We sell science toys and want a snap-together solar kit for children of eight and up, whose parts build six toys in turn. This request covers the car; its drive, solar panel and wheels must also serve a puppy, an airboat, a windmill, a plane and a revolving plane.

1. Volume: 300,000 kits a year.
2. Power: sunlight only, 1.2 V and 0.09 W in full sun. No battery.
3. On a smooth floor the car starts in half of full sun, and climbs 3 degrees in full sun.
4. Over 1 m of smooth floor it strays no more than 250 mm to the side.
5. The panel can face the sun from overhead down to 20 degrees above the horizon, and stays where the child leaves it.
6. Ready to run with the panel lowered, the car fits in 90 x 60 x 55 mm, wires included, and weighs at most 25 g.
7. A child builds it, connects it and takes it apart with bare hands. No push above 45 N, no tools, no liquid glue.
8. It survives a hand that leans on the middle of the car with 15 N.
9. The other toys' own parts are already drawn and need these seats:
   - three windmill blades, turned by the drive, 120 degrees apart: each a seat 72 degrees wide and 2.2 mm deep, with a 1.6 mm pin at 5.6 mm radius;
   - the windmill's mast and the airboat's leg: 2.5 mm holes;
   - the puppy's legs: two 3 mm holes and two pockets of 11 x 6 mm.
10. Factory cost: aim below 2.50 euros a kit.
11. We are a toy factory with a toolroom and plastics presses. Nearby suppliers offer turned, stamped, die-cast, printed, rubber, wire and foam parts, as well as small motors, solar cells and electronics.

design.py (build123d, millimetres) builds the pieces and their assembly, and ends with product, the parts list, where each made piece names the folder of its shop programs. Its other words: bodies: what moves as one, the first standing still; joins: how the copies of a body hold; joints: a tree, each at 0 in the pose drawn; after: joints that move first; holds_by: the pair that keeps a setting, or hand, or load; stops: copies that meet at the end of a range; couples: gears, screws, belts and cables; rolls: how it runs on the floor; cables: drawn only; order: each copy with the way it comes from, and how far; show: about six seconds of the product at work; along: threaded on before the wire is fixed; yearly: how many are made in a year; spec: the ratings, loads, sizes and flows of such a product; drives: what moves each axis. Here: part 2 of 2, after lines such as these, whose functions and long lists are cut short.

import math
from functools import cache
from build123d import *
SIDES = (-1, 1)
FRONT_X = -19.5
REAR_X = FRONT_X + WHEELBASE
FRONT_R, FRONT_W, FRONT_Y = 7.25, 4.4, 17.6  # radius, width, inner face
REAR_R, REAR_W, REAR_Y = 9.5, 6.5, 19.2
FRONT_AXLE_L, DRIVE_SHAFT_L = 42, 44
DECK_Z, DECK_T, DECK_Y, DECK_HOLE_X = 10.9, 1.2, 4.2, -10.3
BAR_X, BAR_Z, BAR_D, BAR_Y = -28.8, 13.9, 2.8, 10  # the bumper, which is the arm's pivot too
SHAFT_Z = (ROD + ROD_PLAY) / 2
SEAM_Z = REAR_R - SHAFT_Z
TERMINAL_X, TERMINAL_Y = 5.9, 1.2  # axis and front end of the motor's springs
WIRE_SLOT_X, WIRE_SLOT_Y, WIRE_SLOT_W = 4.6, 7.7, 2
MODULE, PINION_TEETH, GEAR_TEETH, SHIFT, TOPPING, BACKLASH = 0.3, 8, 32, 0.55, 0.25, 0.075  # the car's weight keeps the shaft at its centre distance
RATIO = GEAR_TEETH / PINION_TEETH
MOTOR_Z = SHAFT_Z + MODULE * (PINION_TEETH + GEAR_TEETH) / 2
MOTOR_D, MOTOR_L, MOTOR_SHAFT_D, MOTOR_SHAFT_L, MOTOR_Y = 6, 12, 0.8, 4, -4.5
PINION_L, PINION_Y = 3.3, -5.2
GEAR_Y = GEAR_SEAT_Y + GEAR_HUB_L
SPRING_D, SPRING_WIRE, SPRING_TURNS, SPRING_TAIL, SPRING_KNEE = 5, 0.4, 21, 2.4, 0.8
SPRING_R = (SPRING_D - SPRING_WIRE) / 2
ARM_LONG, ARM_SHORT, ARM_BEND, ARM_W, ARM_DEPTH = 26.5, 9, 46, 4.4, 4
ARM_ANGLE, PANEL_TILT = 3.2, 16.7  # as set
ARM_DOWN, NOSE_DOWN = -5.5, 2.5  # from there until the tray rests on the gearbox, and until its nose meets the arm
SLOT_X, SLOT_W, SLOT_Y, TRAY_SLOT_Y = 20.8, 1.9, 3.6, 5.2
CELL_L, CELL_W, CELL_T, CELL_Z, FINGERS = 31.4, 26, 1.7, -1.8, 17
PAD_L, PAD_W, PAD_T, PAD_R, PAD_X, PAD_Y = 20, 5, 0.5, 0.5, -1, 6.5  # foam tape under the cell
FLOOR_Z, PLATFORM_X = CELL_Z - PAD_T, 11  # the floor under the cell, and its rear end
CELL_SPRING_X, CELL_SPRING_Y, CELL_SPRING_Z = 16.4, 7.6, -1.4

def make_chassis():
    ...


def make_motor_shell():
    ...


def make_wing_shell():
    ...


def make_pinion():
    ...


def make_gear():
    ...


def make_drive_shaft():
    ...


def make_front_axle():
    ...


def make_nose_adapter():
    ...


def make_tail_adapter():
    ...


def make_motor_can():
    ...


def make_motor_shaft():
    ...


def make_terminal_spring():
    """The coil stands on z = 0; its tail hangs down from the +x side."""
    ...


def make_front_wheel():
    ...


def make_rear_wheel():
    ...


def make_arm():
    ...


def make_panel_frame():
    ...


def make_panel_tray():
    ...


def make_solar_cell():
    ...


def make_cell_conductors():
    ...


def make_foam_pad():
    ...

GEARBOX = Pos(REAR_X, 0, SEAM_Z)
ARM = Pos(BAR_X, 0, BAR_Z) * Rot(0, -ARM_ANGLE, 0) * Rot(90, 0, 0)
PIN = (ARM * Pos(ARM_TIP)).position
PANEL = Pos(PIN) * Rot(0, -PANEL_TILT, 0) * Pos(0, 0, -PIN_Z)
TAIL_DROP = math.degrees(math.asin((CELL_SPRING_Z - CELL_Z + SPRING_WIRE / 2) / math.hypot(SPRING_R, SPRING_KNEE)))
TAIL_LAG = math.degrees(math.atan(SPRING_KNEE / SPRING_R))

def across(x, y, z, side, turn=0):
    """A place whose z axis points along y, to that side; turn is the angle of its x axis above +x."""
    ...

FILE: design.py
if __name__ == "__main__":
    front_wheel, rear_wheel, spring, pad = make_front_wheel(), make_rear_wheel(), make_terminal_spring(), make_foam_pad()
    assembly = Compound(children=[
        Location() * make_chassis(),  # Chassis-1
        GEARBOX * make_motor_shell(),  # Motor shell-1
        GEARBOX * make_wing_shell(),  # Wing shell-1
        GEARBOX * across(0, MOTOR_Y, MOTOR_Z, -1) * make_motor_can(),  # Motor can-1
        GEARBOX * across(0, MOTOR_Y, MOTOR_Z, -1) * make_motor_shaft(),  # Motor shaft-1
        GEARBOX * across(0, PINION_Y, MOTOR_Z, -1, 180 / PINION_TEETH - 90) * make_pinion(),  # Pinion-1
        GEARBOX * across(0, GEAR_Y, SHAFT_Z, -1, 90) * make_gear(),  # Gear-1
        across(REAR_X, 0, REAR_R, 1) * make_drive_shaft(),  # Drive shaft-1
        across(REAR_X, -REAR_Y, REAR_R, -1) * make_nose_adapter(),  # Nose adapter-1
        across(REAR_X, REAR_Y, REAR_R, 1) * make_tail_adapter(),  # Tail adapter-1
        *[across(REAR_X, s * REAR_Y, REAR_R, s, 5) * rear_wheel for s in SIDES],  # Rear wheel
        across(FRONT_X, 0, FRONT_R, 1) * make_front_axle(),  # Front axle-1
        *[across(FRONT_X, s * FRONT_Y, FRONT_R, s, turn) * front_wheel for s, turn in zip(SIDES, (37, 55))],  # Front wheel
        ARM * make_arm(),  # Arm-1
        PANEL * make_panel_tray(),  # Panel tray-1
        PANEL * make_panel_frame(),  # Panel frame-1
        PANEL * Pos(0, 0, CELL_Z) * make_solar_cell(),  # Solar cell-1
        PANEL * Pos(0, 0, CELL_Z) * make_cell_conductors(),  # Cell conductors-1
        *[PANEL * Pos(PAD_X, s * PAD_Y, FLOOR_Z) * pad for s in SIDES],  # Foam pad
        *[PANEL * Pos(CELL_SPRING_X, s * CELL_SPRING_Y, CELL_SPRING_Z) * Rot(0, 90, 0) * Rot(0, 0, TAIL_LAG - s * (90 - TAIL_DROP)) * spring for s in SIDES],  # Terminal spring
        *[GEARBOX * across(s * TERMINAL_X, TERMINAL_Y, 0, 1, 90 + s * 90 - TAIL_LAG) * spring for s in SIDES],  # Terminal spring
    ])

WHITE, GREEN = "#ecebdf plastic", "#14913c plastic"
MOTOR = "coreless motor 6 x 12, shaft 0.8, 1.2 V, 12000 rpm"
CELL = "solar cell 1.2 V 75 mA, 31 x 26 x 1.7, epoxy, two solder pads"
Y, DOWN = [0, 1, 0], [0, 0, -1]


def made(name, material, finish):
    return {name: {"folder": name.lower().replace(" ", "_"), "material": material, "finish": finish}}


def point(place, *xyz):
    return [round(v, 2) for v in (place * Pos(*xyz)).position]


def cable(d, finish, *stations):
    """A cable through stations (body, place, x, y, z); at each it heads from the one before to the one after."""
    points = [Vector(point(*s[1:])) for s in stations]
    legs = [(b - a).normalized() for a, b in zip(points, points[1:])]
    ways = [(a + b).normalized() for a, b in zip([legs[0], *legs], [*legs, legs[-1]])]
    return {"d": d, "finish": finish, "through": [[s[0], list(p), [round(v, 3) for v in w]] for s, p, w in zip(stations, points, ways)]}


def on_panel(*points):
    return [("panel", PANEL, *p) for p in points]


def on_gearbox(*points):
    return [("frame", GEARBOX, *p) for p in points]


PANEL_UP = point(Rot(0, -PANEL_TILT, 0), 0, 0, 1)
COIL_TOP = CELL_SPRING_Z + SPRING_R
TAIL_END = TERMINAL_Y + SPRING_WIRE / 2 - SPRING_KNEE - SPRING_TAIL
GREEN_START, WHITE_START = (23.4, 8.6, 3.9), (SLOT_X, -11.2, 1.4)
GREEN_END, WHITE_END = (-8.3, WIRE_SLOT_Y, 4.2), (8.3, WIRE_SLOT_Y, 4.2)

product = {
    "name": "6-in-1 solar robot kit, built as the car",
    "yearly": 300000,
    "pieces": {
        **made("Chassis", "ABS", WHITE),
        **made("Motor shell", "ABS", WHITE),
        **made("Wing shell", "ABS", WHITE),
        **made("Nose adapter", "ABS", WHITE),
        **made("Tail adapter", "ABS", WHITE),
        **made("Arm", "ABS", WHITE),
        **made("Panel frame", "ABS", WHITE),
        **made("Panel tray", "ABS", GREEN),
        **made("Front wheel", "ABS", GREEN),
        **made("Rear wheel", "ABS", GREEN),
        **made("Pinion", "acetal (POM)", "#f2e9b8 plastic"),
        **made("Gear", "acetal (POM)", "white plastic"),
        **made("Drive shaft", "steel C45", "nickel"),
        **made("Front axle", "steel C45", "nickel"),
        **made("Terminal spring", "spring steel", "nickel"),
        **made("Foam pad", "foam", "white foam"),
        "Motor can": {"bought": MOTOR, "material": "steel, nickel plated", "finish": "nickel", "grams": 1.33},
        "Motor shaft": {"bought": MOTOR, "material": "stainless steel", "finish": "steel", "grams": 0.07},
        "Solar cell": {"bought": CELL, "material": "silicon and epoxy on fibreglass", "finish": "#0c0c12 plastic", "grams": 2.1},
        "Cell conductors": {"bought": CELL, "material": "tinned copper", "finish": "tinned", "grams": 0.06},
    },
    "bodies": {
        "frame": ["Chassis-1", "Motor shell-1", "Wing shell-1", "Motor can-1", "Terminal spring-3", "Terminal spring-4"],
        "rotor": ["Motor shaft-1", "Pinion-1"],
        "rear axle": ["Drive shaft-1", "Gear-1", "Nose adapter-1", "Tail adapter-1", "Rear wheel-1", "Rear wheel-2"],
        "front axle": ["Front axle-1", "Front wheel-1", "Front wheel-2"],
        "arm": ["Arm-1"],
        "panel": ["Panel tray-1", "Panel frame-1", "Solar cell-1", "Cell conductors-1", "Foam pad-1", "Foam pad-2", "Terminal spring-1", "Terminal spring-2"],
    },
    "joins": [
        ["Wing shell-1", "Chassis-1", "press"], ["Wing shell-1", "Motor shell-1", "press"], ["Motor can-1", "Motor shell-1", "snap"],
        ["Pinion-1", "Motor shaft-1", "press"], ["Gear-1", "Drive shaft-1", "press"],
        ["Nose adapter-1", "Drive shaft-1", "press"], ["Tail adapter-1", "Drive shaft-1", "press"],
        ["Rear wheel-1", "Nose adapter-1", "press"], ["Rear wheel-2", "Tail adapter-1", "press"],
        ["Front wheel-1", "Front axle-1", "press"], ["Front wheel-2", "Front axle-1", "press"],
        ["Panel frame-1", "Panel tray-1", "press"],
        ["Arm-1", "Chassis-1", "snap"], ["Panel tray-1", "Arm-1", "snap"],  # these two snap on, and then turn as friction hinges
        *[[f"Foam pad-{k}", other, "glue"] for k in (1, 2) for other in ("Panel tray-1", "Solar cell-1")],  # self-adhesive on both faces
        *[[f"Terminal spring-{k}", "Cell conductors-1", "solder"] for k in (1, 2)],
    ],
    "joints": [
        {"name": "rear axle", "type": "hinge", "on": "frame", "moves": "rear axle", "at": [REAR_X, 0, REAR_R], "axis": Y},
        {"name": "rotor", "type": "hinge", "on": "frame", "moves": "rotor", "at": [REAR_X, 0, SEAM_Z + MOTOR_Z], "axis": Y},
        {"name": "front axle", "type": "hinge", "on": "frame", "moves": "front axle", "at": [FRONT_X, 0, FRONT_R], "axis": Y},
        # to 70 degrees, where the panel stands upright, and on to 120, just short of where the car tips, with the panel tilted back to 45 from level.
        # The rest of the range is for the kit's other builds, for which the wires are drawn from their springs by hand.
        {"name": "arm", "type": "hinge", "on": "frame", "moves": "arm", "at": [BAR_X, 0, BAR_Z], "axis": [0, -1, 0], "range": [ARM_DOWN, 170], "holds_by": ["Arm-1", "Chassis-1"]},
        {"name": "tilt", "type": "hinge", "on": "arm", "moves": "panel", "at": list(PIN), "axis": [0, -1, 0], "range": [-130, NOSE_DOWN], "after": {"arm": 45}, "holds_by": ["Arm-1", "Panel tray-1"]},
    ],
    "stops": [{"joint": "arm", "at": ARM_DOWN, "between": ["Panel tray-1", "Motor shell-1"]}, {"joint": "tilt", "at": NOSE_DOWN, "between": ["Panel tray-1", "Arm-1"]}],
    "couples": [{"follows": "rotor", "drive": "rear axle", "ratio": -RATIO, "between": ["Pinion-1", "Gear-1"]}],
    # Estimates: the motor gives 0.9 mN m an ampere and idles on 15 mA, and the mesh passes 90 %. Rated is at 60 mA, peak at the cell's 75,
    # and the speed is that without load. The wheels push with 15 mN, and 20 at the peak, against about 5 of rolling and bearing friction:
    # on a smooth floor the car starts on 30 mA, 40 % of full sun, and in full sun it climbs nearly 5 degrees.
    "drives": [{"joint": "rear axle", "by": ["Motor can-1", "Motor shaft-1"], "rated": 0.000145, "peak": 0.00019, "speed": 12000 / RATIO * 6}],
    "rolls": {"along": [-1, 0, 0], "driven_by": "rear axle",
              "wheels": [["rear axle", "Rear wheel-1"], ["rear axle", "Rear wheel-2"], ["front axle", "Front wheel-1"], ["front axle", "Front wheel-2"]]},
    # One rail: the solar cell, 1.2 V and 75 mA in full sun, feeds the motor (60 mA) directly. There is no driver, switch or sensor; shade stops it.
    # Plus: cell pad, Terminal spring-1, white wire, Terminal spring-4, red lead, motor.
    # Minus: motor, black lead, Terminal spring-3, green wire, Terminal spring-2, cell pad.
    # The motor's two leads are soldered to the tails of its springs.
    "cables": [
        cable(1.3, "#12917a plastic", *on_panel(GREEN_START, (27.6, 8.9, 3.9), (31.6, 10.5, 1.4), (34, 15.5, -5.5)),
              *on_gearbox((19.5, 21.5, 16.5), (12, 26, 14), (0, 24.5, 14.5), (-7.5, 17, 14.5), (-9, 10.5, 9.5), GREEN_END)),
        cable(1.3, "white plastic", *on_panel(WHITE_START, (22.4, -9.9, 10.3), (27.5, -5, 12.9), (30.9, 2.4, 4.7), (32, 6.7, -3)),
              *on_gearbox((20, 13.5, 18.5), (22.5, 16.5, 10), (18.5, 13.5, 5.3), (12, 9, 5), WHITE_END)),
        cable(0.5, "tinned", *on_panel(GREEN_START, (SLOT_X + 0.5, 8.6, 2.8), (SLOT_X, CELL_SPRING_Y, COIL_TOP))),
        cable(0.5, "tinned", *on_panel((SLOT_X, CELL_SPRING_Y, COIL_TOP), (SLOT_X, 5, 2.6), (22.4, 1.5, 2.8))),
        cable(0.5, "tinned", *on_panel(WHITE_START, (SLOT_X, -9.8, 0.7), (SLOT_X, -CELL_SPRING_Y, COIL_TOP))),
        cable(0.5, "tinned", *on_panel((SLOT_X, -CELL_SPRING_Y, COIL_TOP), (SLOT_X - 0.2, -4.8, 2.7), (SLOT_X - 1.6, -2.8, 2.7))),
        *[cable(0.5, "tinned", *on_gearbox(end, (s * (TERMINAL_X + 1.4), WIRE_SLOT_Y, 1.8))) for s, end in zip(SIDES, (GREEN_END, WHITE_END))],
        *[cable(0.5, finish, *on_gearbox((s * 1.2, MOTOR_Y + MOTOR_L - 0.4, MOTOR_Z - 0.4), (s * 1.3, 8.9, 5.9), (s * 1.7, 10.3, 3.8), (s * 2.1, 8.7, 1.8), (s * 2.1, 5.5, 1.5),
                                        (s * 2.1, 2, 1.4), (s * 2.7, 0, 0.8), (s * (TERMINAL_X - SPRING_R), TAIL_END + 0.3, 0)))
          for s, finish in zip(SIDES, ("black plastic", "red plastic"))],
    ],
    # The kit comes with the springs soldered to the cell and to the motor's leads, and with pinion and gear on their shafts; the wires go in last.
    "order": [
        {"group": "motor", "steps": [{"put": ["Motor can-1", "Motor shaft-1"]}, {"put": ["Pinion-1"], "from": [0, -1, 0], "travel": 6}]},
        {"group": "shaft", "steps": [
            {"put": ["Drive shaft-1"]},
            {"put": ["Gear-1"], "from": Y, "travel": 34},
            {"put": ["Nose adapter-1"], "from": [0, -1, 0], "travel": 8},
            {"put": ["Tail adapter-1"], "from": Y, "travel": 8}]},
        {"group": "gearbox", "steps": [
            {"put": ["Motor shell-1"]},
            {"put": ["@motor"], "from": DOWN, "travel": 14},
            {"put": ["Terminal spring-3", "Terminal spring-4"], "from": DOWN, "travel": 6},
            {"put": ["@shaft"], "from": DOWN, "travel": 10},
            {"put": ["Wing shell-1"], "from": DOWN, "travel": 10}]},
        {"group": "cell", "steps": [
            {"put": ["Solar cell-1", "Cell conductors-1"]},
            {"put": ["Terminal spring-1", "Terminal spring-2"], "from": [-v for v in PANEL_UP], "travel": 8}]},
        {"group": "module", "steps": [
            {"put": ["Panel tray-1"]},
            {"put": ["Foam pad-1", "Foam pad-2"], "from": PANEL_UP, "travel": 6},
            {"put": ["@cell"], "from": PANEL_UP, "travel": 8},
            {"put": ["Panel frame-1"], "from": PANEL_UP, "travel": 6}]},
        {"put": ["Chassis-1"]},
        {"put": ["Front axle-1"], "from": Y, "travel": FRONT_AXLE_L},
        {"put": ["Front wheel-1"], "from": [0, -1, 0], "travel": 8},
        {"put": ["Front wheel-2"], "from": Y, "travel": 8},
        {"put": ["@gearbox"], "from": [1, 0, 0], "travel": 14},
        {"put": ["Rear wheel-1"], "from": [0, -1, 0], "travel": 8},
        {"put": ["Rear wheel-2"], "from": Y, "travel": 8},
        {"put": ["Arm-1"], "path": [point(Rot(0, -ARM_ANGLE, 0), 6, 0, 0), [0, 0, 15]]},
        {"put": ["@module"], "from": point(Rot(0, -ARM_ANGLE - ARM_BEND, 0), 1, 0, 0), "travel": 25},
    ],
    "show": [
        {"move": {"arm": 28}, "seconds": 1},
        {"move": {"arm": 45, "tilt": -40}, "seconds": 1},
        {"move": {"rear axle": -720}, "seconds": 3, "steady": True},
        {"move": {"arm": 0, "tilt": 0}, "seconds": 1.2},
    ],
    "spec": {"size": [70, 54, None], "grams": 18.8, "volts": 1.2, "watts": 0.09,
             "loads": [{"on": "Chassis-1", "newtons": 15, "way": DOWN, "at": [0, 0, DECK_Z]}]},  # a hand that leans on the car
}
